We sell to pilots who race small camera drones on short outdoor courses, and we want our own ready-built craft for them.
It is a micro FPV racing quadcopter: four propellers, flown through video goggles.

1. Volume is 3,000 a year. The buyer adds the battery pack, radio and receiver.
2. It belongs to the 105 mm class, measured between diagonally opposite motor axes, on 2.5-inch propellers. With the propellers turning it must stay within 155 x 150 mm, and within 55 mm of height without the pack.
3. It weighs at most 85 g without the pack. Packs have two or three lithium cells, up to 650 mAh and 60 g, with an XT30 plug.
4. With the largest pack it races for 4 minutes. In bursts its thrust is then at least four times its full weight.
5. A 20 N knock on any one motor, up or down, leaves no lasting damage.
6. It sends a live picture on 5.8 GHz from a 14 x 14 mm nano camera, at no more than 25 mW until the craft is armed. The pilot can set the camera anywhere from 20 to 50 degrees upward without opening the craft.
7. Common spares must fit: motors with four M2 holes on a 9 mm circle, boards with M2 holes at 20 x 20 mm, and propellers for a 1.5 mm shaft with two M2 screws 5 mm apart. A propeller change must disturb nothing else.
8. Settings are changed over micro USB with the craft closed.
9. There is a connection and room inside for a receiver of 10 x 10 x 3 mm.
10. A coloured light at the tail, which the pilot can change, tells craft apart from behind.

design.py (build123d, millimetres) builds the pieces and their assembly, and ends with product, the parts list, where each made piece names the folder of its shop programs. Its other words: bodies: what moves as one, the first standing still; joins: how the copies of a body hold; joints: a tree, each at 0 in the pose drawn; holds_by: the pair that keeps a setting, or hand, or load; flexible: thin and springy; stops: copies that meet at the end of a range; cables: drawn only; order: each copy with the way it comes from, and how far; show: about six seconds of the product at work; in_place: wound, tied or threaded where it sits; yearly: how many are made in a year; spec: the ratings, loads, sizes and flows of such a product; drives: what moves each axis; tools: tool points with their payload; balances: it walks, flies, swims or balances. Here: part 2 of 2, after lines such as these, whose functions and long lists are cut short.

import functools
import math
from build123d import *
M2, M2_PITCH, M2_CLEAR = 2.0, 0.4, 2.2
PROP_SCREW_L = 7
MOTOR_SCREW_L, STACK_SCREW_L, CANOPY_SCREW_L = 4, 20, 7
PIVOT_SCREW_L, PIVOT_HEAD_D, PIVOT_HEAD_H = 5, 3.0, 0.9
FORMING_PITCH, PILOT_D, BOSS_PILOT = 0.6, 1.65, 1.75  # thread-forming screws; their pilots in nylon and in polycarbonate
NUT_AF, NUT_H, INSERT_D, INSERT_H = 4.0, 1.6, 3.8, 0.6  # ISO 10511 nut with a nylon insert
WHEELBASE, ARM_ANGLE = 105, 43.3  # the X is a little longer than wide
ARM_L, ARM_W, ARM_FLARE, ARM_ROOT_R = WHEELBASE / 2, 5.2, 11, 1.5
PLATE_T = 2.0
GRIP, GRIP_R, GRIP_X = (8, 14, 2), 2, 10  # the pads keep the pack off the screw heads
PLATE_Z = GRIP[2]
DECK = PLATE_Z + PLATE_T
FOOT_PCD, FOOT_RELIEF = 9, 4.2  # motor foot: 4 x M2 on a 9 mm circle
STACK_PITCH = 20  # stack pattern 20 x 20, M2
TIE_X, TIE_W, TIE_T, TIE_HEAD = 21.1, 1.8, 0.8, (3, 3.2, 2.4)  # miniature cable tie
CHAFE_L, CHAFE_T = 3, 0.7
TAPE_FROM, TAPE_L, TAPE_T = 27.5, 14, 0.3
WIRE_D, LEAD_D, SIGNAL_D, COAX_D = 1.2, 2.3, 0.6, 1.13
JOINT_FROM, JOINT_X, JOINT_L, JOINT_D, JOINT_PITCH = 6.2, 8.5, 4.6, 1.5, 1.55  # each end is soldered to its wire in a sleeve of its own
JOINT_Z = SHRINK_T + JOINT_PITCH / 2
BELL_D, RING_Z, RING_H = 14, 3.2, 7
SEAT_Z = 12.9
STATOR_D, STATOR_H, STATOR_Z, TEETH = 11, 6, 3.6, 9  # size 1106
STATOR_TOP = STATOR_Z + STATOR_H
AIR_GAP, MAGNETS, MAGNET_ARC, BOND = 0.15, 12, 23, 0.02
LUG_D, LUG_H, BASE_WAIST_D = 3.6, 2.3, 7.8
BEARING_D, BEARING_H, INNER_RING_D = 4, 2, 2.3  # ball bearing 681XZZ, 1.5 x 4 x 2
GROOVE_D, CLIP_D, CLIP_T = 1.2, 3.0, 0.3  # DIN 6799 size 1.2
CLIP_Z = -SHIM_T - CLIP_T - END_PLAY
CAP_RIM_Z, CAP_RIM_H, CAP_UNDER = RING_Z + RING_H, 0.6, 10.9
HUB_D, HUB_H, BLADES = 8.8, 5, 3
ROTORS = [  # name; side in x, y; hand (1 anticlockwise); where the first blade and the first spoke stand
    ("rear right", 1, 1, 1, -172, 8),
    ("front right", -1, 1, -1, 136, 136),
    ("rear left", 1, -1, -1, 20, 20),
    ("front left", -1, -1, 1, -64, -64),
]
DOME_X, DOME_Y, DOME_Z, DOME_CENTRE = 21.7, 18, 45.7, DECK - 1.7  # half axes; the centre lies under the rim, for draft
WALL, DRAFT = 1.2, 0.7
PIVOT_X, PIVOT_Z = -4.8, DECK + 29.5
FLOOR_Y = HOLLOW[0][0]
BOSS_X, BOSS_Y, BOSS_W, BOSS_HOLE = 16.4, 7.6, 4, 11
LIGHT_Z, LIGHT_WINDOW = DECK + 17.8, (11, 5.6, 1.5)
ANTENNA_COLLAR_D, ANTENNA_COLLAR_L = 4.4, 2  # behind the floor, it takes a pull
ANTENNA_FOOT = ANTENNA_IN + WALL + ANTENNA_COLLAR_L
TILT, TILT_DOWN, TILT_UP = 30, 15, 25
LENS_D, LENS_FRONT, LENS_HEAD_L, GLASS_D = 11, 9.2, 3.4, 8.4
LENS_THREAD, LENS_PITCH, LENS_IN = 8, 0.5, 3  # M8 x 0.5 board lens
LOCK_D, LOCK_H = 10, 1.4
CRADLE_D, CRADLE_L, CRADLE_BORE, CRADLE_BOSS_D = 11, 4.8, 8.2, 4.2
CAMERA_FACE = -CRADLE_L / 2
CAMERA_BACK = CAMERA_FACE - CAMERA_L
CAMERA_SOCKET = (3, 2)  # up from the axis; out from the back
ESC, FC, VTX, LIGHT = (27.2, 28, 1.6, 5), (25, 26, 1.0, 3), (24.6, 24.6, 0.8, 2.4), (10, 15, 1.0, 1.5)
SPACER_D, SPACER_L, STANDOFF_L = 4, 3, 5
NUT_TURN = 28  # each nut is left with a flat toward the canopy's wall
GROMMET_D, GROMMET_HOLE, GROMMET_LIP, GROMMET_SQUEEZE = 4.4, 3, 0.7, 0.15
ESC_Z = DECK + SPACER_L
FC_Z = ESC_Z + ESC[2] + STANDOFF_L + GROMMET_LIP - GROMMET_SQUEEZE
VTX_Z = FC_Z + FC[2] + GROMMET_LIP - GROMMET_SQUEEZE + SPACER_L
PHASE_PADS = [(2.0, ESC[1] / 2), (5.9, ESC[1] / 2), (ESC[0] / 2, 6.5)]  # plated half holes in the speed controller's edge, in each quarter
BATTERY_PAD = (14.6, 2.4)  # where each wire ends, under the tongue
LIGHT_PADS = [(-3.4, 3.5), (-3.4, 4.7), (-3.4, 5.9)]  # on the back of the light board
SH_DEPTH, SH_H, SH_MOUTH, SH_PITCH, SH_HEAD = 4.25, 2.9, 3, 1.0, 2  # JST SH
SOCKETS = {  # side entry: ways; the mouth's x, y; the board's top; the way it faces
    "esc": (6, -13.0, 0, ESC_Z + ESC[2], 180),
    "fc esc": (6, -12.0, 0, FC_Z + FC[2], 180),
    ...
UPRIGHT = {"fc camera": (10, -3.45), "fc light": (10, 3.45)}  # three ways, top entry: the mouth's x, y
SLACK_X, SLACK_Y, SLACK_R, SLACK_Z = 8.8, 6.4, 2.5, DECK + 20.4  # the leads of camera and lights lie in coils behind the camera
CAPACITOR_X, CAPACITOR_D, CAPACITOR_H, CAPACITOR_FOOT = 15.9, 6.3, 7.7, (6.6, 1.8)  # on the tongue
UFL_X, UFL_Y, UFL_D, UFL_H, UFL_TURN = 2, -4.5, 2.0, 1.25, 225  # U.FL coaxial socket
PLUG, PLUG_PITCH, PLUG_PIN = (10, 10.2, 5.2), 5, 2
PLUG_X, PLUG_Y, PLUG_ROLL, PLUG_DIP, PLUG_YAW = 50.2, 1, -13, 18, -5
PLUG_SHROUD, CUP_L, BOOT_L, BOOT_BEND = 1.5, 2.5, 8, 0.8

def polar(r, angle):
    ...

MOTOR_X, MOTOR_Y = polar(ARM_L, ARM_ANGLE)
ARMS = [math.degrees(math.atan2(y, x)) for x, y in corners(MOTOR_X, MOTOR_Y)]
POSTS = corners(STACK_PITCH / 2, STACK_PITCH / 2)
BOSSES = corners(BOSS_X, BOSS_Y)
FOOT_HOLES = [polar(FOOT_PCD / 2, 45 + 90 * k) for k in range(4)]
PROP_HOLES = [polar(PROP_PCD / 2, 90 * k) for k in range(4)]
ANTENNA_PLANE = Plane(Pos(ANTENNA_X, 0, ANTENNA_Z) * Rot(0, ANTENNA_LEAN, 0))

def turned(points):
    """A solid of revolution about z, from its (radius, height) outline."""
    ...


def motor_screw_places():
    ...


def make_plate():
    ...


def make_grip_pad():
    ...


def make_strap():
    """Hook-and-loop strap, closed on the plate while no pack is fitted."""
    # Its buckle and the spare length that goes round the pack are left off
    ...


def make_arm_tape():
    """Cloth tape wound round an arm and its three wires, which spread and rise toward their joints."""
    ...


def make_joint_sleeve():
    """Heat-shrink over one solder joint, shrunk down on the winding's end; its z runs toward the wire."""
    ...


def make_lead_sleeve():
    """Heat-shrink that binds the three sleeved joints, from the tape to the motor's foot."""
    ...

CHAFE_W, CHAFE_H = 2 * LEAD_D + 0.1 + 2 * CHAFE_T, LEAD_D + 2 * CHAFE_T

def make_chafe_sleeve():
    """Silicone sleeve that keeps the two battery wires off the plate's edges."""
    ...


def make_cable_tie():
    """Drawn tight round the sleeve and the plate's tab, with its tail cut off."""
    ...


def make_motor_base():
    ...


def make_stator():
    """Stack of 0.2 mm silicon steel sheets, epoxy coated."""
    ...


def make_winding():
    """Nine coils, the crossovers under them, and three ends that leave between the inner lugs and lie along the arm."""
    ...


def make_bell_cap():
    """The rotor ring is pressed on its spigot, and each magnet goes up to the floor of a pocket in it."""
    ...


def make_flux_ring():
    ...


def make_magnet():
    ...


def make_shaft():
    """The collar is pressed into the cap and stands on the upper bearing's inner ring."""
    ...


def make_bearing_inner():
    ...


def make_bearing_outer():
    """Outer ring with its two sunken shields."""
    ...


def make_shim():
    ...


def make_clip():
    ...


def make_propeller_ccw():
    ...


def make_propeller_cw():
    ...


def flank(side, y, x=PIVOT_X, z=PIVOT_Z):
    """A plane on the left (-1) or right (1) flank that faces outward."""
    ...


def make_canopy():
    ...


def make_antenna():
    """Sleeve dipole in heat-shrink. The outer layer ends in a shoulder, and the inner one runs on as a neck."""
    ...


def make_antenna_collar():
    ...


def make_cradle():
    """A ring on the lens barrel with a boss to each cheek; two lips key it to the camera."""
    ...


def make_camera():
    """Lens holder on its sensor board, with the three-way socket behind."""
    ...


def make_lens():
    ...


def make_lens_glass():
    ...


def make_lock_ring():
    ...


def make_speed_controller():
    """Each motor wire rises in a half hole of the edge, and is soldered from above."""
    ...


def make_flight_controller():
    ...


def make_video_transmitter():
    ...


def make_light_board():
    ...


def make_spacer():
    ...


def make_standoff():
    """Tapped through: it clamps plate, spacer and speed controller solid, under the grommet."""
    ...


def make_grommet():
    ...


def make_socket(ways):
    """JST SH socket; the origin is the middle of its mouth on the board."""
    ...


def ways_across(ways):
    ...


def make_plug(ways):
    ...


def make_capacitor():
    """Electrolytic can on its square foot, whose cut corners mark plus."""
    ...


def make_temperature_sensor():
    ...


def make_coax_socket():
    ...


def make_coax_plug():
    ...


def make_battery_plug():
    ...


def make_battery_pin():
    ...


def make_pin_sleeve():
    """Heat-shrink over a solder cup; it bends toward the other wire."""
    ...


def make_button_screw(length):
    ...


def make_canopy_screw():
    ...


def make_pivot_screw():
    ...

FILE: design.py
def make_nut():
    with BuildPart() as nut:
        with BuildSketch():
            RegularPolygon(NUT_AF / 2, 6, major_radius=False)
        extrude(amount=NUT_H)
        add(turned([(M2 / 2, 0), (NUT_AF / 2, 0), (NUT_AF, NUT_H / 2), (NUT_AF / 2, NUT_H), (M2 / 2, NUT_H)]), mode=Mode.INTERSECT)
        add(turned([(M2 / 2, NUT_H), (INSERT_D / 2, NUT_H), (INSERT_D / 2, NUT_H + INSERT_H / 2), (INSERT_D / 2 - 0.3, NUT_H + INSERT_H), (M2 / 2, NUT_H + INSERT_H)]))
    return nut.part


# ---------------------------------------------------------------- places

ARM_PLACES = [Rot(0, 0, angle) for angle in ARMS]
MOTORS = [arm * Pos(ARM_L, 0, DECK) for arm in ARM_PLACES]
BELLS = [Pos(sx * MOTOR_X, sy * MOTOR_Y, DECK) * Rot(0, 0, spoke) for _, sx, sy, _, _, spoke in ROTORS]
PROPS = [Pos(sx * MOTOR_X, sy * MOTOR_Y, DECK + SEAT_Z) * Rot(0, 0, first) for _, sx, sy, _, first, _ in ROTORS]
BEARING_ZS = (0, STATOR_TOP - BEARING_H)
CAMERA = Pos(PIVOT_X, 0, PIVOT_Z) * Rot(0, TILT - 90, 0)
TAIL_LIGHT = Pos(BOSS_X - BOSS_W / 2, 0, DECK) * Rot(0, -DRAFT, 0) * Pos(-LIGHT[2], 0, LIGHT_Z - DECK) * Rot(0, 90, 0)
MOUTHS = {name: Pos(x, y, z) * Rot(0, 0, way) for name, (_, x, y, z, way) in SOCKETS.items()}
MOUTHS |= {name: Pos(x, y, FC_Z + FC[2] + SH_DEPTH) * Rot(0, 0, 180) * Rot(0, -90, 0) * Pos(0, 0, -SH_H / 2) for name, (x, y) in UPRIGHT.items()}
COAX = Pos(UFL_X, UFL_Y, VTX_Z + VTX[2])
COAX_PLUG = COAX * Rot(0, 0, UFL_TURN)
FROM_BELOW = Rot(180, 0, 0)
PLUG_TURN = Rot(0, 0, PLUG_YAW) * Rot(0, PLUG_DIP, 0) * Rot(PLUG_ROLL, 0, 0)
XT30 = Pos(PLUG_X, PLUG_Y, -(PLUG_TURN * make_battery_plug()).bounding_box().min.Z) * PLUG_TURN  # on its lead, nose on the floor
POLES = [XT30 * Rot(turn, 0, 0) * Pos(0, PLUG_PITCH / 2, 0) for turn in (0, 180)]
JOINTS = [Pos(-JOINT_FROM, k * JOINT_PITCH, JOINT_Z) * Rot(0, -90, 0) for k in (-1, 0, 1)]
WAYS = {name: socket[0] for name, socket in SOCKETS.items()} | {name: 3 for name in UPRIGHT}


def mouths(ways):
    return [MOUTHS[name] for name, (count, *_) in SOCKETS.items() if count == ways]


if __name__ == "__main__":
    base, stator, winding, cap, ring, magnet, shaft = make_motor_base(), make_stator(), make_winding(), make_bell_cap(), make_flux_ring(), make_magnet(), make_shaft()
    inner, outer, shim, clip = make_bearing_inner(), make_bearing_outer(), make_shim(), make_clip()
    ccw, cw, tape, lead_sleeve, grip = make_propeller_ccw(), make_propeller_cw(), make_arm_tape(), make_lead_sleeve(), make_grip_pad()
    motor_screw, prop_screw, stack_screw = (make_button_screw(length) for length in (MOTOR_SCREW_L, PROP_SCREW_L, STACK_SCREW_L))
    canopy_screw, pivot_screw, nut, grommet = make_canopy_screw(), make_pivot_screw(), make_nut(), make_grommet()
    spacer, standoff, joint_sleeve = make_spacer(), make_standoff(), make_joint_sleeve()
    sockets, plugs = ({ways: make(ways) for ways in (3, 4, 6)} for make in (make_socket, make_plug))
    battery_plug, battery_pin, pin_sleeve = make_battery_plug(), make_battery_pin(), make_pin_sleeve()
    assembly = Compound(children=[
        Pos(0, 0, PLATE_Z) * make_plate(),  # Plate-1
        *[Pos(side * GRIP_X, 0, PLATE_Z - GRIP[2]) * grip for side in (1, -1)],  # Grip pad
        Pos(0, 0, PLATE_Z + PLATE_T / 2) * make_strap(),  # Battery strap-1
        *[arm * Pos(TAPE_FROM, 0, PLATE_Z) * tape for arm in ARM_PLACES],  # Arm tape
        *[arm * Pos(TAPE_FROM + TAPE_L, 0, DECK) * lead_sleeve for arm in ARM_PLACES],  # Lead sleeve
        *[motor * joint * joint_sleeve for motor in MOTORS for joint in JOINTS],  # Joint sleeve
        *[motor * base for motor in MOTORS],  # Motor base
        *[motor * Pos(0, 0, STATOR_Z) * stator for motor in MOTORS],  # Motor stator
        *[motor * Pos(0, 0, STATOR_Z) * winding for motor in MOTORS],  # Motor winding
        *[motor * Pos(0, 0, z) * outer for motor in MOTORS for z in BEARING_ZS],  # Bearing outer ring
        *[bell * Pos(0, 0, z) * inner for bell in BELLS for z in BEARING_ZS],  # Bearing inner ring
        *[bell * shaft for bell in BELLS],  # Motor shaft
        *[bell * cap for bell in BELLS],  # Bell cap
        *[bell * Pos(0, 0, RING_Z) * ring for bell in BELLS],  # Rotor ring
        *[bell * Rot(0, 0, k * 360 / MAGNETS - MAGNET_ARC / 2) * Pos(0, 0, STATOR_Z) * magnet for bell in BELLS for k in range(MAGNETS)],  # Magnet
        *[bell * Pos(0, 0, CLIP_Z + CLIP_T) * shim for bell in BELLS],  # Shim
        *[bell * Pos(0, 0, CLIP_Z) * clip for bell in BELLS],  # Shaft clip
        *[Pos(x, y, PLATE_Z) * FROM_BELOW * motor_screw for x, y, _ in motor_screw_places()],  # Motor screw
        *[place * ccw for place, rotor in zip(PROPS, ROTORS) if rotor[3] > 0],  # Propeller CCW
        *[place * cw for place, rotor in zip(PROPS, ROTORS) if rotor[3] < 0],  # Propeller CW
        *[place * Pos(x, y, HUB_H) * prop_screw for place in PROPS for x, y in PROP_HOLES[::2]],  # Propeller screw
        *[Pos(x, y, PLATE_Z) * FROM_BELOW * stack_screw for x, y in POSTS],  # Stack screw
        *[Pos(x, y, z) * spacer for z in (DECK, VTX_Z - SPACER_L) for x, y in POSTS],  # Spacer
        *[Pos(x, y, ESC_Z + ESC[2]) * standoff for x, y in POSTS],  # Standoff
        *[Pos(x, y, FC_Z - GROMMET_LIP) * grommet for x, y in POSTS],  # Grommet
        *[Pos(x, y, VTX_Z + VTX[2]) * Rot(0, 0, math.copysign(NUT_TURN, x * y)) * nut for x, y in POSTS],  # Stack nut
        Pos(0, 0, ESC_Z) * make_speed_controller(),  # Speed controller-1
        Pos(CAPACITOR_X, 0, ESC_Z + ESC[2]) * make_capacitor(),  # Capacitor-1
        Pos(0, 0, ESC_Z + ESC[2]) * make_temperature_sensor(),  # Temperature sensor-1
        Pos(0, 0, FC_Z) * make_flight_controller(),  # Flight controller-1
        Pos(0, 0, VTX_Z) * make_video_transmitter(),  # Video transmitter-1
        TAIL_LIGHT * make_light_board(),  # Light board-1
        *[place * sockets[6] for place in mouths(6)],  # Six way socket
        *[place * sockets[4] for place in mouths(4)],  # Four way socket
        MOUTHS["fc receiver"] * sockets[3],  # Three way socket-1
        *[MOUTHS[name] * sockets[3] for name in UPRIGHT],  # Upright socket
        *[place * plugs[6] for place in mouths(6)],  # Six way plug
        *[place * plugs[4] for place in mouths(4)],  # Four way plug
        *[MOUTHS[name] * plugs[3] for name in UPRIGHT],  # Three way plug
        COAX * make_coax_socket(),  # Coax socket-1
        COAX_PLUG * make_coax_plug(),  # Coax plug-1
        Pos(0, 0, 0) * make_canopy(),  # Canopy-1
        *[Pos(x, y, PLATE_Z) * FROM_BELOW * canopy_screw for x, y in BOSSES],  # Canopy screw
        ANTENNA_PLANE.location * make_antenna(),  # Antenna-1
        ANTENNA_PLANE.offset(-ANTENNA_FOOT).location * make_antenna_collar(),  # Antenna collar-1
        CAMERA * make_cradle(),  # Camera cradle-1
        CAMERA * make_camera(),  # Camera-1
        CAMERA * make_lens(),  # Lens-1
        CAMERA * make_lens_glass(),  # Lens glass-1
        CAMERA * Pos(0, 0, CRADLE_L / 2) * make_lock_ring(),  # Lens lock ring-1
        *[flank(side, FLOOR_Y).location * pivot_screw for side in (1, -1)],  # Pivot screw
        XT30 * battery_plug,  # Battery plug-1
        *[pole * battery_pin for pole in POLES],  # Battery pin
        POLES[0] * pin_sleeve,  # Plus sleeve-1
        POLES[1] * pin_sleeve,  # Minus sleeve-1
        Pos(TIE_X, 0, DECK) * make_chafe_sleeve(),  # Chafe sleeve-1
        Pos(TIE_X, 0, DECK) * make_cable_tie(),  # Cable tie-1
    ])


# ---------------------------------------------------------------- cables


def spot(place, *point):
    return (place * Pos(*point)).position


def over_deck(*points):
    return [Vector(x, y, DECK + z) for x, y, z in points]


def way(place, *direction):
    return list(spot(place, *direction) - place.position)


def cable(d, finish, points, first, last, last_body="frame"):
    """A wire through points; it leaves the first and reaches the last in the directions given."""
    points = [Vector(p) for p in points]
    ways = [Vector(first), *((b - a).normalized() + (c - b).normalized() for a, b, c in zip(points, points[1:], points[2:])), Vector(last)]
    bodies = ["frame"] * (len(points) - 1) + [last_body]
    return {"d": d, "finish": finish, "through": [[body, list(p), list(w.normalized())] for body, p, w in zip(bodies, points, ways)]}


def motor_wires(sx, sy):
    """Three wires from their joints, along the arm and round the stack's post, up to the half holes, in which their bare ends stand."""
    arm, low, wires = Rot(0, 0, ARM_ANGLE), WIRE_D / 2 + 0.03, []
    inside = [  # which wire; points over the deck; the way it comes up
        (0, [(13, 12.9, low), (9.4, 12.9, low), (6.7, 13.8, low + 0.3)], (-0.8, 0, 1)),
        (1, [(12.5, 13.5, low + 0.9), (9.9, 12.9, low + 1.2)], (-1.2, 0.5, 1)),
        (-1, [(14.5, 12, low + 0.2), (13.7, 9.8, low + 0.5)], (0, -0.8, 1)),
    ]
    for (k, bend, rise), (x, y) in zip(inside, PHASE_PADS):
        along = [(ARM_L - JOINT_X, JOINT_PITCH, JOINT_Z), (TAPE_FROM + TAPE_L, JOINT_PITCH, JOINT_Z), (TAPE_FROM, WIRE_D, low), (DOME_X + 0.5, WIRE_D, low)]
        points = [spot(arm, r, k * pitch, DECK + z) for r, pitch, z in along] + over_deck(*bend) + [Vector(x, y, ESC_Z)]
        *points, rise = [Vector(sx * p.X, sy * p.Y, p.Z) for p in (*points, Vector(rise))]
        wires.append(cable(WIRE_D, "#ff5a32 rubber", points, points[1] - points[0], rise))
    return wires


def battery_wire(side, pole, finish):
    """From its pad through the sleeve on the tab, and in a free bow to the plug."""
    y, z = side * (LEAD_D / 2 + 0.03), CHAFE_H / 2
    held = over_deck((BATTERY_PAD[0], side * BATTERY_PAD[1], z), (TIE_X - CHAFE_L / 2, y, z), (TIE_X + TIE_W / 2, y, z))
    bow = over_deck((28.4 - 0.3 * y, 1.7 + y, 4.2), (35.6, 2.5 + y, 5.8))
    wire = cable(LEAD_D, finish, [*held, *bow, spot(pole, -BOOT_L, -BOOT_BEND, 0), spot(pole, -CUP_L, 0, 0)], held[1] - held[0], way(pole, 1, 0, 0))
    wire["through"][1][2] = wire["through"][2][2] = [1, 0, 0]
    return wire


def plug_ends(name):
    return [spot(MOUTHS[name], SH_HEAD, y, SH_H / 2) for y in ways_across(WAYS[name])]


def u_turn(a, b, out):
    """Points of two quarter circles from a up to b, which bulge that way."""
    r = (b.Z - a.Z + (b - a).dot(Vector(out))) / 2
    return [a, a + Vector(out) * r + (0, 0, r), b]


def jumper(lower, upper, colours):
    out = way(MOUTHS[lower], 1, 0, 0)
    return [cable(SIGNAL_D, f"{colour} rubber", u_turn(a, b, out), out, -Vector(out)) for a, b, colour in zip(plug_ends(lower), plug_ends(upper), colours)]


# The three leads that go to the canopy are 70 mm long or more and are set in coils, which gather them as it comes down:
# it lifts 55 mm, or lies beside the stack, and their plugs are then pushed in or pulled straight from above


def coil(side, k, first, last):
    """Wire k of three that wind upward together from one angle to another, on the left (-1) or right (1)."""
    lay = SIGNAL_D + 0.02
    return [Vector(SLACK_X, side * SLACK_Y, SLACK_Z + lay * (k + 3 * (angle - first) / 360)) + polar(SLACK_R, angle) for angle in range(first, last + 1, 90)]


def camera_wires():
    wires = []
    for a, k, colour in zip(plug_ends("fc camera"), (2, 1, 0), ("red", "black", "yellow")):
        end = spot(CAMERA, CAMERA_SOCKET[0], (k - 1) * 1.25, CAMERA_BACK - CAMERA_SOCKET[1])
        wires.append(cable(SIGNAL_D, f"{colour} rubber", [a, *coil(-1, k, 135, 1485), end], (0, 0, 1), way(CAMERA, 0, 0, 1), "camera"))
    return wires


def light_wires():
    wires = []
    for k, (a, (x, y), colour) in enumerate(zip(plug_ends("fc light"), LIGHT_PADS, ("red", "black", "white"))):
        end = spot(TAIL_LIGHT, x, y, -SIGNAL_D / 2)
        wires.append(cable(SIGNAL_D, f"{colour} rubber", [a, *coil(1, k, 0, 1350), end + (-0.7, 0, 4.5), end], (0, 0, 1), (0.2, 0, -1)))
    return wires


def coax():
    """It lies in a flat spiral on the transmitter."""
    start = spot(COAX_PLUG, 3.2, 0, UFL_H + 0.5)
    z = start.Z - DECK + 0.65
    turns = [(-4.2, -8.3), (-9.2, -6.2), (-11.2, -1.4), (-9, 3.2), (-4.2, 4.8), (-0.2, 2.6), (0.4, -1.8), (-2, -5.4), (-6.6, -6.2), (-9.8, -2.6), (-8.8, 1.6), (-5.2, 3.3)]
    spiral = over_deck(*((x, y, z) for x, y in turns), (0, 2, z + 1.2), (5, 0.4, z + 2.2))
    return cable(COAX_D, "grey rubber", [start, *spiral, spot(ANTENNA_PLANE.location, 0, 0, -ANTENNA_FOOT)], way(COAX_PLUG, 1, 0, 0), ANTENNA_PLANE.z_dir)


# ---------------------------------------------------------------- product

ABOVE, BELOW = [0, 0, 1], [0, 0, -1]
NUMBERS = range(1, len(ROTORS) + 1)
PROPELLERS = ["Propeller CCW-1", "Propeller CW-1", "Propeller CW-2", "Propeller CCW-2"]
CONNECTORS = {  # socket, plug
    "esc": ("Six way socket-1", "Six way plug-1"),
    "fc esc": ("Six way socket-2", "Six way plug-2"),
    "fc video": ("Four way socket-1", "Four way plug-1"),
    "vtx": ("Four way socket-2", "Four way plug-2"),
    "fc camera": ("Upright socket-1", "Three way plug-1"),
    "fc light": ("Upright socket-2", "Three way plug-2"),
    "fc receiver": ("Three way socket-1", None),
}
BOARD_OF = {"esc": "Speed controller-1", "fc": "Flight controller-1", "vtx": "Video transmitter-1"}
FULL_VOLTS, LOADED_VOLTS = 12.6, 11.1  # three cells at rest, and at full throttle
KV, LOADED = 6000, 0.62  # rpm a volt; the share of that speed with a propeller on
RATED_AMPS, PEAK_AMPS = 7, 10
TORQUE_PER_AMP = 60 / (2 * math.pi * KV)


def copies(name, first, last=None):
    return [f"{name}-{k}" for k in range(first, (last or first) + 1)]


def share(name, k, count):
    """Motor k's copies of a piece of which each motor has count."""
    return copies(name, (k - 1) * count + 1, k * count)


def put(names, direction=None, travel=25):
    step = {"put": [names] if isinstance(names, str) else names}
    return step | {"from": list(direction), "travel": travel} if direction else step


def male(length, pitch=M2_PITCH):
    return [{"male": True, "d": M2, "pitch": pitch, "from": [0, 0, 0], "to": [0, 0, -length]}]


def tapped(places, z0, z1, d=M2, pitch=M2_PITCH):
    return [{"male": False, "d": d, "pitch": pitch, "from": [x, y, z0], "to": [x, y, z1]} for x, y in places]


def button_screw(length):
    return {"bought": f"button head socket screw M2 x {length}, ISO 7380 form, with a nylon locking patch", "material": "steel", "finish": "blackened steel", "threads": male(length)}


def motor_steps(k):
    bearings, wire_side = list(zip(share("Bearing outer ring", k, 2), share("Bearing inner ring", k, 2))), way(MOTORS[k - 1], -1, 0, 0)
    return [
        # The cured bell is spun and balanced in two planes, to grade G6.3, with dabs of compound between its magnets; these are left off
        {"group": f"bell {k}", "steps": [put(f"Bell cap-{k}"), put(f"Motor shaft-{k}", BELOW), put(f"Rotor ring-{k}", BELOW), put(share("Magnet", k, MAGNETS), BELOW)]},
        {"group": f"motor {k}", "steps": [
            put(f"Motor base-{k}"), put(list(bearings[0]), BELOW), put(list(bearings[1]), ABOVE), put([f"Motor stator-{k}", f"Motor winding-{k}"], ABOVE),
            *(put(sleeve, wire_side, 10) for sleeve in share("Joint sleeve", k, 3)), put(f"Lead sleeve-{k}", wire_side, 10), put(f"@bell {k}", ABOVE),
            put(f"Shim-{k}", BELOW), put(f"Shaft clip-{k}", way(BELLS[k - 1], -1, 0, 0), 10)]},
    ]


def motor_joins(k):
    """Stator and magnets are bonded with an epoxy for 180 C. The light press only centres the ring: the magnets, bonded to both, tie it to the cap."""
    return [[f"Motor stator-{k}", f"Motor base-{k}", "glue"], [f"Motor shaft-{k}", f"Bell cap-{k}", "press"], [f"Rotor ring-{k}", f"Bell cap-{k}", "press"],
            [f"Shaft clip-{k}", f"Motor shaft-{k}", "snap"], [f"Arm tape-{k}", "Plate-1", "glue"], [PROPELLERS[k - 1], f"Motor shaft-{k}", "press"],
            *([ring, f"Motor base-{k}", "press"] for ring in share("Bearing outer ring", k, 2)),
            # The inner rings are a close sliding fit on the shaft, and their balls keep them in place
            *([ring, f"Motor shaft-{k}", "press"] for ring in share("Bearing inner ring", k, 2)),
            *([sleeve, f"Motor winding-{k}", "press"] for sleeve in share("Joint sleeve", k, 3)),  # shrunk on by heat
            *([magnet, f"{seat}-{k}", "glue"] for magnet in share("Magnet", k, MAGNETS) for seat in ("Rotor ring", "Bell cap"))]


def plug_in(*names):
    return [put(CONNECTORS[name][1], way(MOUTHS[name], 1, 0, 0), 6) for name in names]


def sockets_on(board_name):
    return [socket for name, (socket, _) in CONNECTORS.items() if name.split()[0] == board_name]


STATOR = "wound brushless motor stator 1106, 9 slots, 6000 KV, 12.6 V, 7 A rated and 10 A peak"
BEARING = "ball bearing 681XZZ, 1.5 x 4 x 2, shielded"
NANO_CAMERA = "nano FPV camera 14 x 14, 1.8 mm lens, 5 V 0.1 A"
XT30_PLUG = "XT30U-M battery plug, 15 A, 30 A peak"
LENS_WAY = way(CAMERA, 0, 0, 1)

product = {
    "name": "Micro FPV racing quadcopter, 105 mm",
    "yearly": 3000,
    "pieces": {
        "Plate": {"folder": "plate", "material": "aluminium 7075-T6", "finish": "black anodised"},
        "Canopy": {"folder": "canopy", "material": "PC", "finish": "#1a1816 plastic"},
        "Camera cradle": {"folder": "camera_cradle", "material": "PA6", "finish": "black plastic"},
        "Propeller CCW": {"folder": "propeller_ccw", "material": "PC", "finish": "#c8e63c plastic"},
        "Propeller CW": {"folder": "propeller_cw", "material": "PC", "finish": "#c8e63c plastic"},
        "Motor base": {"folder": "motor_base", "material": "aluminium 6061-T6", "finish": "#8c1420 anodised", "threads": tapped(FOOT_HOLES, 0, LUG_H)},
        "Bell cap": {"folder": "bell_cap", "material": "aluminium 6061-T6", "finish": "black anodised", "threads": tapped(PROP_HOLES, SEAT_Z, CAP_UNDER)},
        "Rotor ring": {"folder": "rotor_ring", "material": "mild steel S235", "finish": "blackened steel"},
        "Motor shaft": {"folder": "motor_shaft", "material": "stainless steel 420", "finish": "stainless steel"},
        "Grip pad": {"folder": "grip_pad", "material": "rubber", "finish": "black rubber"},
        "Speed controller": {"folder": "speed_controller", "material": "FR4", "finish": "black plastic"},
        "Flight controller": {"folder": "flight_controller", "material": "FR4", "finish": "black plastic"},
        "Video transmitter": {"folder": "video_transmitter", "material": "FR4", "finish": "black plastic"},
        "Light board": {"folder": "light_board", "material": "FR4", "finish": "black plastic"},
        "Motor stator": {"bought": STATOR, "material": "electrical steel", "finish": "#3c6446 paint", "grams": 1.9},
        "Motor winding": {"bought": STATOR, "material": "copper", "finish": "copper", "grams": 1.2},
        "Magnet": {"bought": "neodymium arc magnet N52SH, 23 degrees x 6 x 0.63", "material": "neodymium", "finish": "nickel", "grams": 0.07},
        "Bearing outer ring": {"bought": BEARING, "material": "bearing steel", "finish": "steel", "grams": 0.1},
        "Bearing inner ring": {"bought": BEARING, "material": "bearing steel", "finish": "steel", "grams": 0.04},
        "Shim": {"bought": "shim washer 1.5 x 2.6 x 0.3, brass", "material": "brass", "finish": "brass"},
        "Shaft clip": {"bought": "E-clip DIN 6799, size 1.2", "material": "spring steel", "finish": "blackened steel", "flexible": True},
        "Motor screw": button_screw(MOTOR_SCREW_L),
        "Propeller screw": button_screw(PROP_SCREW_L),
        "Stack screw": button_screw(STACK_SCREW_L),
        "Canopy screw": {"bought": f"thread-forming screw 2 x {CANOPY_SCREW_L} for plastics, cross recess", "material": "steel", "finish": "blackened steel", "threads": male(CANOPY_SCREW_L, -FORMING_PITCH)},
        "Pivot screw": {"bought": f"thread-forming screw 2 x {PIVOT_SCREW_L} for plastics, cross recess", "material": "steel", "finish": "nickel", "threads": male(PIVOT_SCREW_L, -FORMING_PITCH)},
        "Stack nut": {"bought": "self-locking nut M2 with a nylon insert, ISO 10511 form", "material": "steel", "finish": "zinc steel", "threads": tapped([(0, 0)], 0, NUT_H + INSERT_H)},
        "Spacer": {"bought": "round spacer M2 x 3, bore 2.2, outside 4, nylon", "material": "PA6", "finish": "black plastic"},
        "Standoff": {"bought": "hexagon standoff M2 x 5, female-female, 4 across flats, nylon", "material": "PA6", "finish": "black plastic", "threads": tapped([(0, 0)], 0, STANDOFF_L)},
        "Grommet": {"bought": "silicone damping grommet M2, for a 3 mm hole in a 1 mm board", "material": "silicone", "finish": "#3c96c8 rubber"},
        "Arm tape": {"bought": "self-adhesive acetate cloth tape, 14 wide", "material": "fabric", "finish": "#2c2c2c fabric", "grams": 0.08},
        "Lead sleeve": {"bought": "heat-shrink tube 4 mm, black", "material": "rubber", "finish": "#2c2c2c rubber"},
        "Joint sleeve": {"bought": "thin-wall heat-shrink tube 1.5 mm, 3:1, black", "material": "rubber", "finish": "#2c2c2c rubber"},
        "Battery strap": {"bought": "hook-and-loop battery strap 10 x 130", "material": "fabric", "finish": "black fabric", "grams": 0.8},
        **{f"{ways} way socket": {"bought": f"JST SH socket SM0{count}B-SRSS-TB, 1 A", "material": "PA6", "finish": "#e6dcc3 plastic"} for ways, count in (("Three", 3), ("Four", 4), ("Six", 6))},
        "Upright socket": {"bought": "JST SH socket BM03B-SRSS-TB, top entry, 1 A", "material": "PA6", "finish": "#e6dcc3 plastic"},
        **{f"{ways} way plug": {"bought": f"JST SH plug SHR-0{count}V-S, crimped on 28 AWG wires", "material": "PA6", "finish": "white plastic"} for ways, count in (("Three", 3), ("Four", 4), ("Six", 6))},
        "Capacitor": {"bought": "low-ESR polymer electrolytic capacitor 220 uF 25 V, 6.3 x 7.7, surface mount", "material": "aluminium 6061-T6", "finish": "aluminium", "grams": 0.4},
        "Temperature sensor": {"bought": "glass-coated NTC thermistor 10 kohm, 1.6 x 0.8 x 0.8, surface mount", "material": "glass", "finish": "black plastic"},
        "Coax socket": {"bought": "U.FL coaxial socket, 50 ohm", "material": "brass", "finish": "gold"},
        "Coax plug": {"bought": "U.FL coaxial plug, crimped on 1.13 mm cable", "material": "brass", "finish": "gold"},
        "Antenna": {"bought": "5.8 GHz sleeve dipole antenna in heat-shrink", "material": "rubber", "finish": "#262626 rubber", "grams": 0.8},
        "Antenna collar": {"bought": "glue-lined heat-shrink tube 4.8 mm, black", "material": "rubber", "finish": "#262626 rubber"},
        "Camera": {"bought": NANO_CAMERA, "material": "ABS", "finish": "black plastic", "grams": 1.5, "threads": tapped([(0, 0)], CAMERA_FACE, CAMERA_FACE - LENS_IN - 1, LENS_THREAD, LENS_PITCH)},
        "Lens": {"bought": "board lens M8 x 0.5, 1.8 mm", "material": "ABS", "finish": "#2a2a2c plastic", "grams": 1.2,
                 "threads": [{"male": True, "d": LENS_THREAD, "pitch": LENS_PITCH, "from": [0, 0, LENS_FRONT - LENS_HEAD_L], "to": [0, 0, CAMERA_FACE - LENS_IN]}]},
        "Lens glass": {"bought": "board lens M8 x 0.5, 1.8 mm", "material": "glass", "finish": "#20202a plastic", "grams": 0.1},
        "Lens lock ring": {"bought": "lens lock nut M8 x 0.5", "material": "ABS", "finish": "black plastic", "threads": tapped([(0, 0)], 0, LOCK_H, LENS_THREAD, LENS_PITCH)},
        "Battery plug": {"bought": XT30_PLUG, "material": "PA6", "finish": "#f0c81e plastic", "grams": 0.3},
        "Battery pin": {"bought": XT30_PLUG, "material": "brass", "finish": "gold", "grams": 0.3},
        "Plus sleeve": {"bought": "heat-shrink tube 3.5 mm, red", "material": "rubber", "finish": "#f04646 rubber"},
        "Minus sleeve": {"bought": "heat-shrink tube 3.5 mm, black", "material": "rubber", "finish": "#262626 rubber"},
        "Chafe sleeve": {"bought": "silicone sleeving, bore 3.5, wall 0.7", "material": "silicone", "finish": "black rubber"},
        "Cable tie": {"bought": "miniature cable tie 1.8 x 71, nylon, 35 N", "material": "PA6", "finish": "black plastic"},
    },
    "bodies": {
        "frame": ["Plate-1"],
        **{f"rotor {k}": [f"Bell cap-{k}", f"Motor shaft-{k}", f"Rotor ring-{k}", *share("Magnet", k, MAGNETS), *share("Bearing inner ring", k, 2), f"Shim-{k}", f"Shaft clip-{k}",
                          PROPELLERS[k - 1], *share("Propeller screw", k, 2)] for k in NUMBERS},
        "camera": ["Camera cradle-1", "Camera-1", "Lens-1", "Lens glass-1", "Lens lock ring-1", *copies("Pivot screw", 1, 2)],
    },
    "joins": [
        *(join for k in NUMBERS for join in motor_joins(k)),
        *([socket, BOARD_OF[name.split()[0]], "solder"] for name, (socket, _) in CONNECTORS.items()),
        ["Capacitor-1", "Speed controller-1", "solder"], ["Temperature sensor-1", "Speed controller-1", "solder"], ["Coax socket-1", "Video transmitter-1", "solder"],
        # The signal plugs are held by friction ribs and the coaxial plug by a spring ring, and all pull out by hand
        *([plug, socket, "press"] for socket, plug in CONNECTORS.values() if plug), ["Coax plug-1", "Coax socket-1", "press"],
        ["Light board-1", "Canopy-1", "glue"],  # silicone in its two grooves; it can't leave them while the canopy is on
        ["Grip pad-1", "Plate-1", "glue"], ["Grip pad-2", "Plate-1", "glue"],  # double-sided tape, which peels off
        ["Lens glass-1", "Lens-1", "glue"], ["Cable tie-1", "Plate-1", "tie"],
        ["Antenna-1", "Canopy-1", "press"], ["Antenna collar-1", "Antenna-1", "glue"],
        ["Battery strap-1", "Plate-1", "tie"],  # threaded through two slots and closed on itself
        ["Plus sleeve-1", "Battery pin-1", "press"], ["Minus sleeve-1", "Battery pin-2", "press"],  # shrunk on by heat
    ],
    "joints": [
        *({"name": f"rotor {k}", "type": "hinge", "on": "frame", "moves": f"rotor {k}", "at": list(spot(MOTORS[k - 1], 0, 0, STATOR_TOP / 2)), "axis": ABOVE} for k in NUMBERS),
        {"name": "camera tilt", "type": "hinge", "on": "frame", "moves": "camera", "at": [PIVOT_X, 0, PIVOT_Z], "axis": [0, 1, 0], "range": [-TILT_DOWN, TILT_UP],
         "holds_by": ["Pivot screw-1", "Canopy-1"]},
    ],
    "stops": [{"joint": "camera tilt", "at": -TILT_DOWN, "between": ["Camera cradle-1", "Canopy-1"]}, {"joint": "camera tilt", "at": TILT_UP, "between": ["Lens-1", "Canopy-1"]}],
    "drives": [{"joint": f"rotor {k}", "by": [f"Motor stator-{k}", f"Rotor ring-{k}"], "rated": round(RATED_AMPS * TORQUE_PER_AMP, 4), "peak": round(PEAK_AMPS * TORQUE_PER_AMP, 4),
                "speed": round(KV * LOADED_VOLTS * LOADED * 6), "brake": False} for k in NUMBERS],
    "tools": [{"on": "Plate-1", "at": [0, 0, PLATE_Z], "payload_kg": 0.06}],  # its largest pack, three cells of 650 mAh, which is sold apart
    "balances": True,
    # Rails
    #   pack, 7.4 to 12.6 V, about 7 A on average: XT30 plug, two 18 AWG wires, speed controller. Each channel bears 7 A rated and 10 A peak;
    #     the firmware holds the sum of the four throttles to 30 A, the plug's peak, which empties the pack in about a minute, and cuts a stalled motor;
    #     there is no switch and no fuse, the plug is the only isolator, and the display warns of a low pack
    #   pack, 0.5 A on three cells and 0.7 A on two: six-way lead from the speed controller to the flight controller
    #   5 V, 2 A, from the pack only: step-down converter on the flight controller; camera 0.1 A, transmitter 0.5 A at most, lights 0.12 A at full white, dimmed to half until armed
    #   logic, 0.25 A: from 5 V or from USB, through a diode each; flight controller and receiver
    #   3.3 V: one linear regulator on each of the three stack boards
    # Loads and signals
    #   motors 1 to 4: channels 1 to 4 of the speed controller, three 26 AWG wires each; no brake, no encoder, the idle phase gives the position
    #   throttle 1 to 4: timer outputs of the flight controller, in the six-way lead; a lost radio link, the arming switch or power on the USB socket cuts them,
    #     and after USB the pilot must arm afresh
    #   receiver: the craft is sold without it, as without pack and radio. One of 10 x 10 x 3 with a chip aerial sticks inside the nose, between the front bosses,
    #     and plugs into the free three-way socket on the right side (logic, ground, serial)
    #   gyro and accelerometer, pack voltage: on the flight controller
    #   camera: three-way lead to the display chip; transmitter: four-way lead (5 V, ground, video, control); antenna: coaxial cable
    #   eight lights: three-way lead (5 V, ground, data)
    # Heat: the propellers blow through the open bells; in flight air enters round the lens and leaves by the slot, the tail window and the notches.
    #   The transmitter gives 25 mW until the craft is armed, and a thermistor at its amplifier turns it down from 80 C.
    #   By its own thermistor the speed controller lowers all four motors from 90 C, never below what a landing needs
    "cables": [
        *(wire for _, sx, sy, *_ in ROTORS for wire in motor_wires(sx, sy)),
        battery_wire(1, POLES[0], "#ff5a32 rubber"), battery_wire(-1, POLES[1], "black rubber"),
        *jumper("esc", "fc esc", ("red", "black", "white", "white", "white", "white")),
        *jumper("fc video", "vtx", ("red", "black", "yellow", "green")),
        *camera_wires(), *light_wires(), coax(),
    ],

    "order": [
        *(step for k in NUMBERS for step in motor_steps(k)),
        {"group": "speed controller", "steps": [put("Speed controller-1"), put([*sockets_on("esc"), "Capacitor-1", "Temperature sensor-1"], ABOVE)]},
        {"group": "flight controller", "steps": [put("Flight controller-1"), put(sockets_on("fc"), ABOVE), put(copies("Grommet", 1, 4), ABOVE)]},
        {"group": "video transmitter", "steps": [put("Video transmitter-1"), put([*sockets_on("vtx"), "Coax socket-1"], ABOVE)]},
        {"group": "battery lead", "steps": [put(["Battery plug-1", *copies("Battery pin", 1, 2)]), *(put(sleeve, way(XT30, -1, 0, 0)) for sleeve in ("Plus sleeve-1", "Minus sleeve-1"))]},
        {"group": "lens", "steps": [put(["Lens-1", "Lens glass-1"]), put("Lens lock ring-1", way(CAMERA, 0, 0, -1))]},
        {"group": "camera", "steps": [put("Camera-1"), put("Camera cradle-1", LENS_WAY), put("@lens", LENS_WAY)]},
        {"group": "canopy", "steps": [
            put("Canopy-1"), put("Antenna-1", ANTENNA_PLANE.z_dir, 15),
            {"put": ["Antenna collar-1"], "path": [list(-ANTENNA_PLANE.z_dir * 2 * ANTENNA_COLLAR_L), [0, 0, -35]]},
            {"put": ["@camera"], "path": [way(CAMERA, 0, 0, -5), [0, 0, -45]]}, put("Pivot screw-1", (0, 1, 0)), put("Pivot screw-2", (0, -1, 0)),
            put("Light board-1", BELOW, 30)]},
        put("Plate-1"),
        {"put": ["Battery strap-1"], "in_place": "threaded"},
        *(step for k in NUMBERS for step in (put(f"@motor {k}", ABOVE), put(share("Motor screw", k, 4), BELOW))),
        put(copies("Stack screw", 1, 4), BELOW), put(copies("Spacer", 1, 4), ABOVE),
        # The battery lead, with its sleeve on it, is soldered to the loose speed controller and comes down with it
        put("@speed controller", ABOVE), put("@battery lead", ABOVE), put("Chafe sleeve-1", (1, 0, 0), 6),
        # The motor wires are then laid into the half holes and soldered from above, and taped to the arms last
        put(copies("Standoff", 1, 4), ABOVE), {"put": ["Cable tie-1"], "in_place": "tied"}, {"put": copies("Arm tape", 1, 4), "in_place": "wound"},
        put("@flight controller", ABOVE), put(copies("Spacer", 5, 8), ABOVE), put("@video transmitter", ABOVE), put(copies("Stack nut", 1, 4), ABOVE),
        *plug_in("esc", "fc esc", "fc video", "vtx"),
        *plug_in(*UPRIGHT), put("Coax plug-1", ABOVE),  # the canopy lies beside the stack for these
        put("@canopy", ABOVE, 50), put(copies("Canopy screw", 1, 4), BELOW), put(copies("Grip pad", 1, 2), BELOW),
        put(PROPELLERS, ABOVE), put(copies("Propeller screw", 1, 8), ABOVE),
    ],
    "show": [
        {"move": {"camera tilt": -15}, "seconds": 0.7},
        {"move": {"camera tilt": 15}, "seconds": 0.9},
        {"light": True, "seconds": 0.4},
        {"move": {f"rotor {k}": ROTORS[k - 1][3] * 360 for k in NUMBERS}, "seconds": 1.5},
        {"move": {f"rotor {k}": ROTORS[k - 1][3] * 2520 for k in NUMBERS}, "seconds": 3, "steady": True},
    ],
    "spec": {"grams": 69, "volts": LOADED_VOLTS, "watts": 75, "run_hours": 0.067, "mates": [["Plate-1", f"PCD {FOOT_PCD}"], ["Plate-1", f"holes {STACK_PITCH}"]],
             "loads": [{"on": "Plate-1", "newtons": 20, "way": ABOVE, "at": [MOTOR_X, MOTOR_Y, PLATE_Z]}]},  # a knock on one motor
}
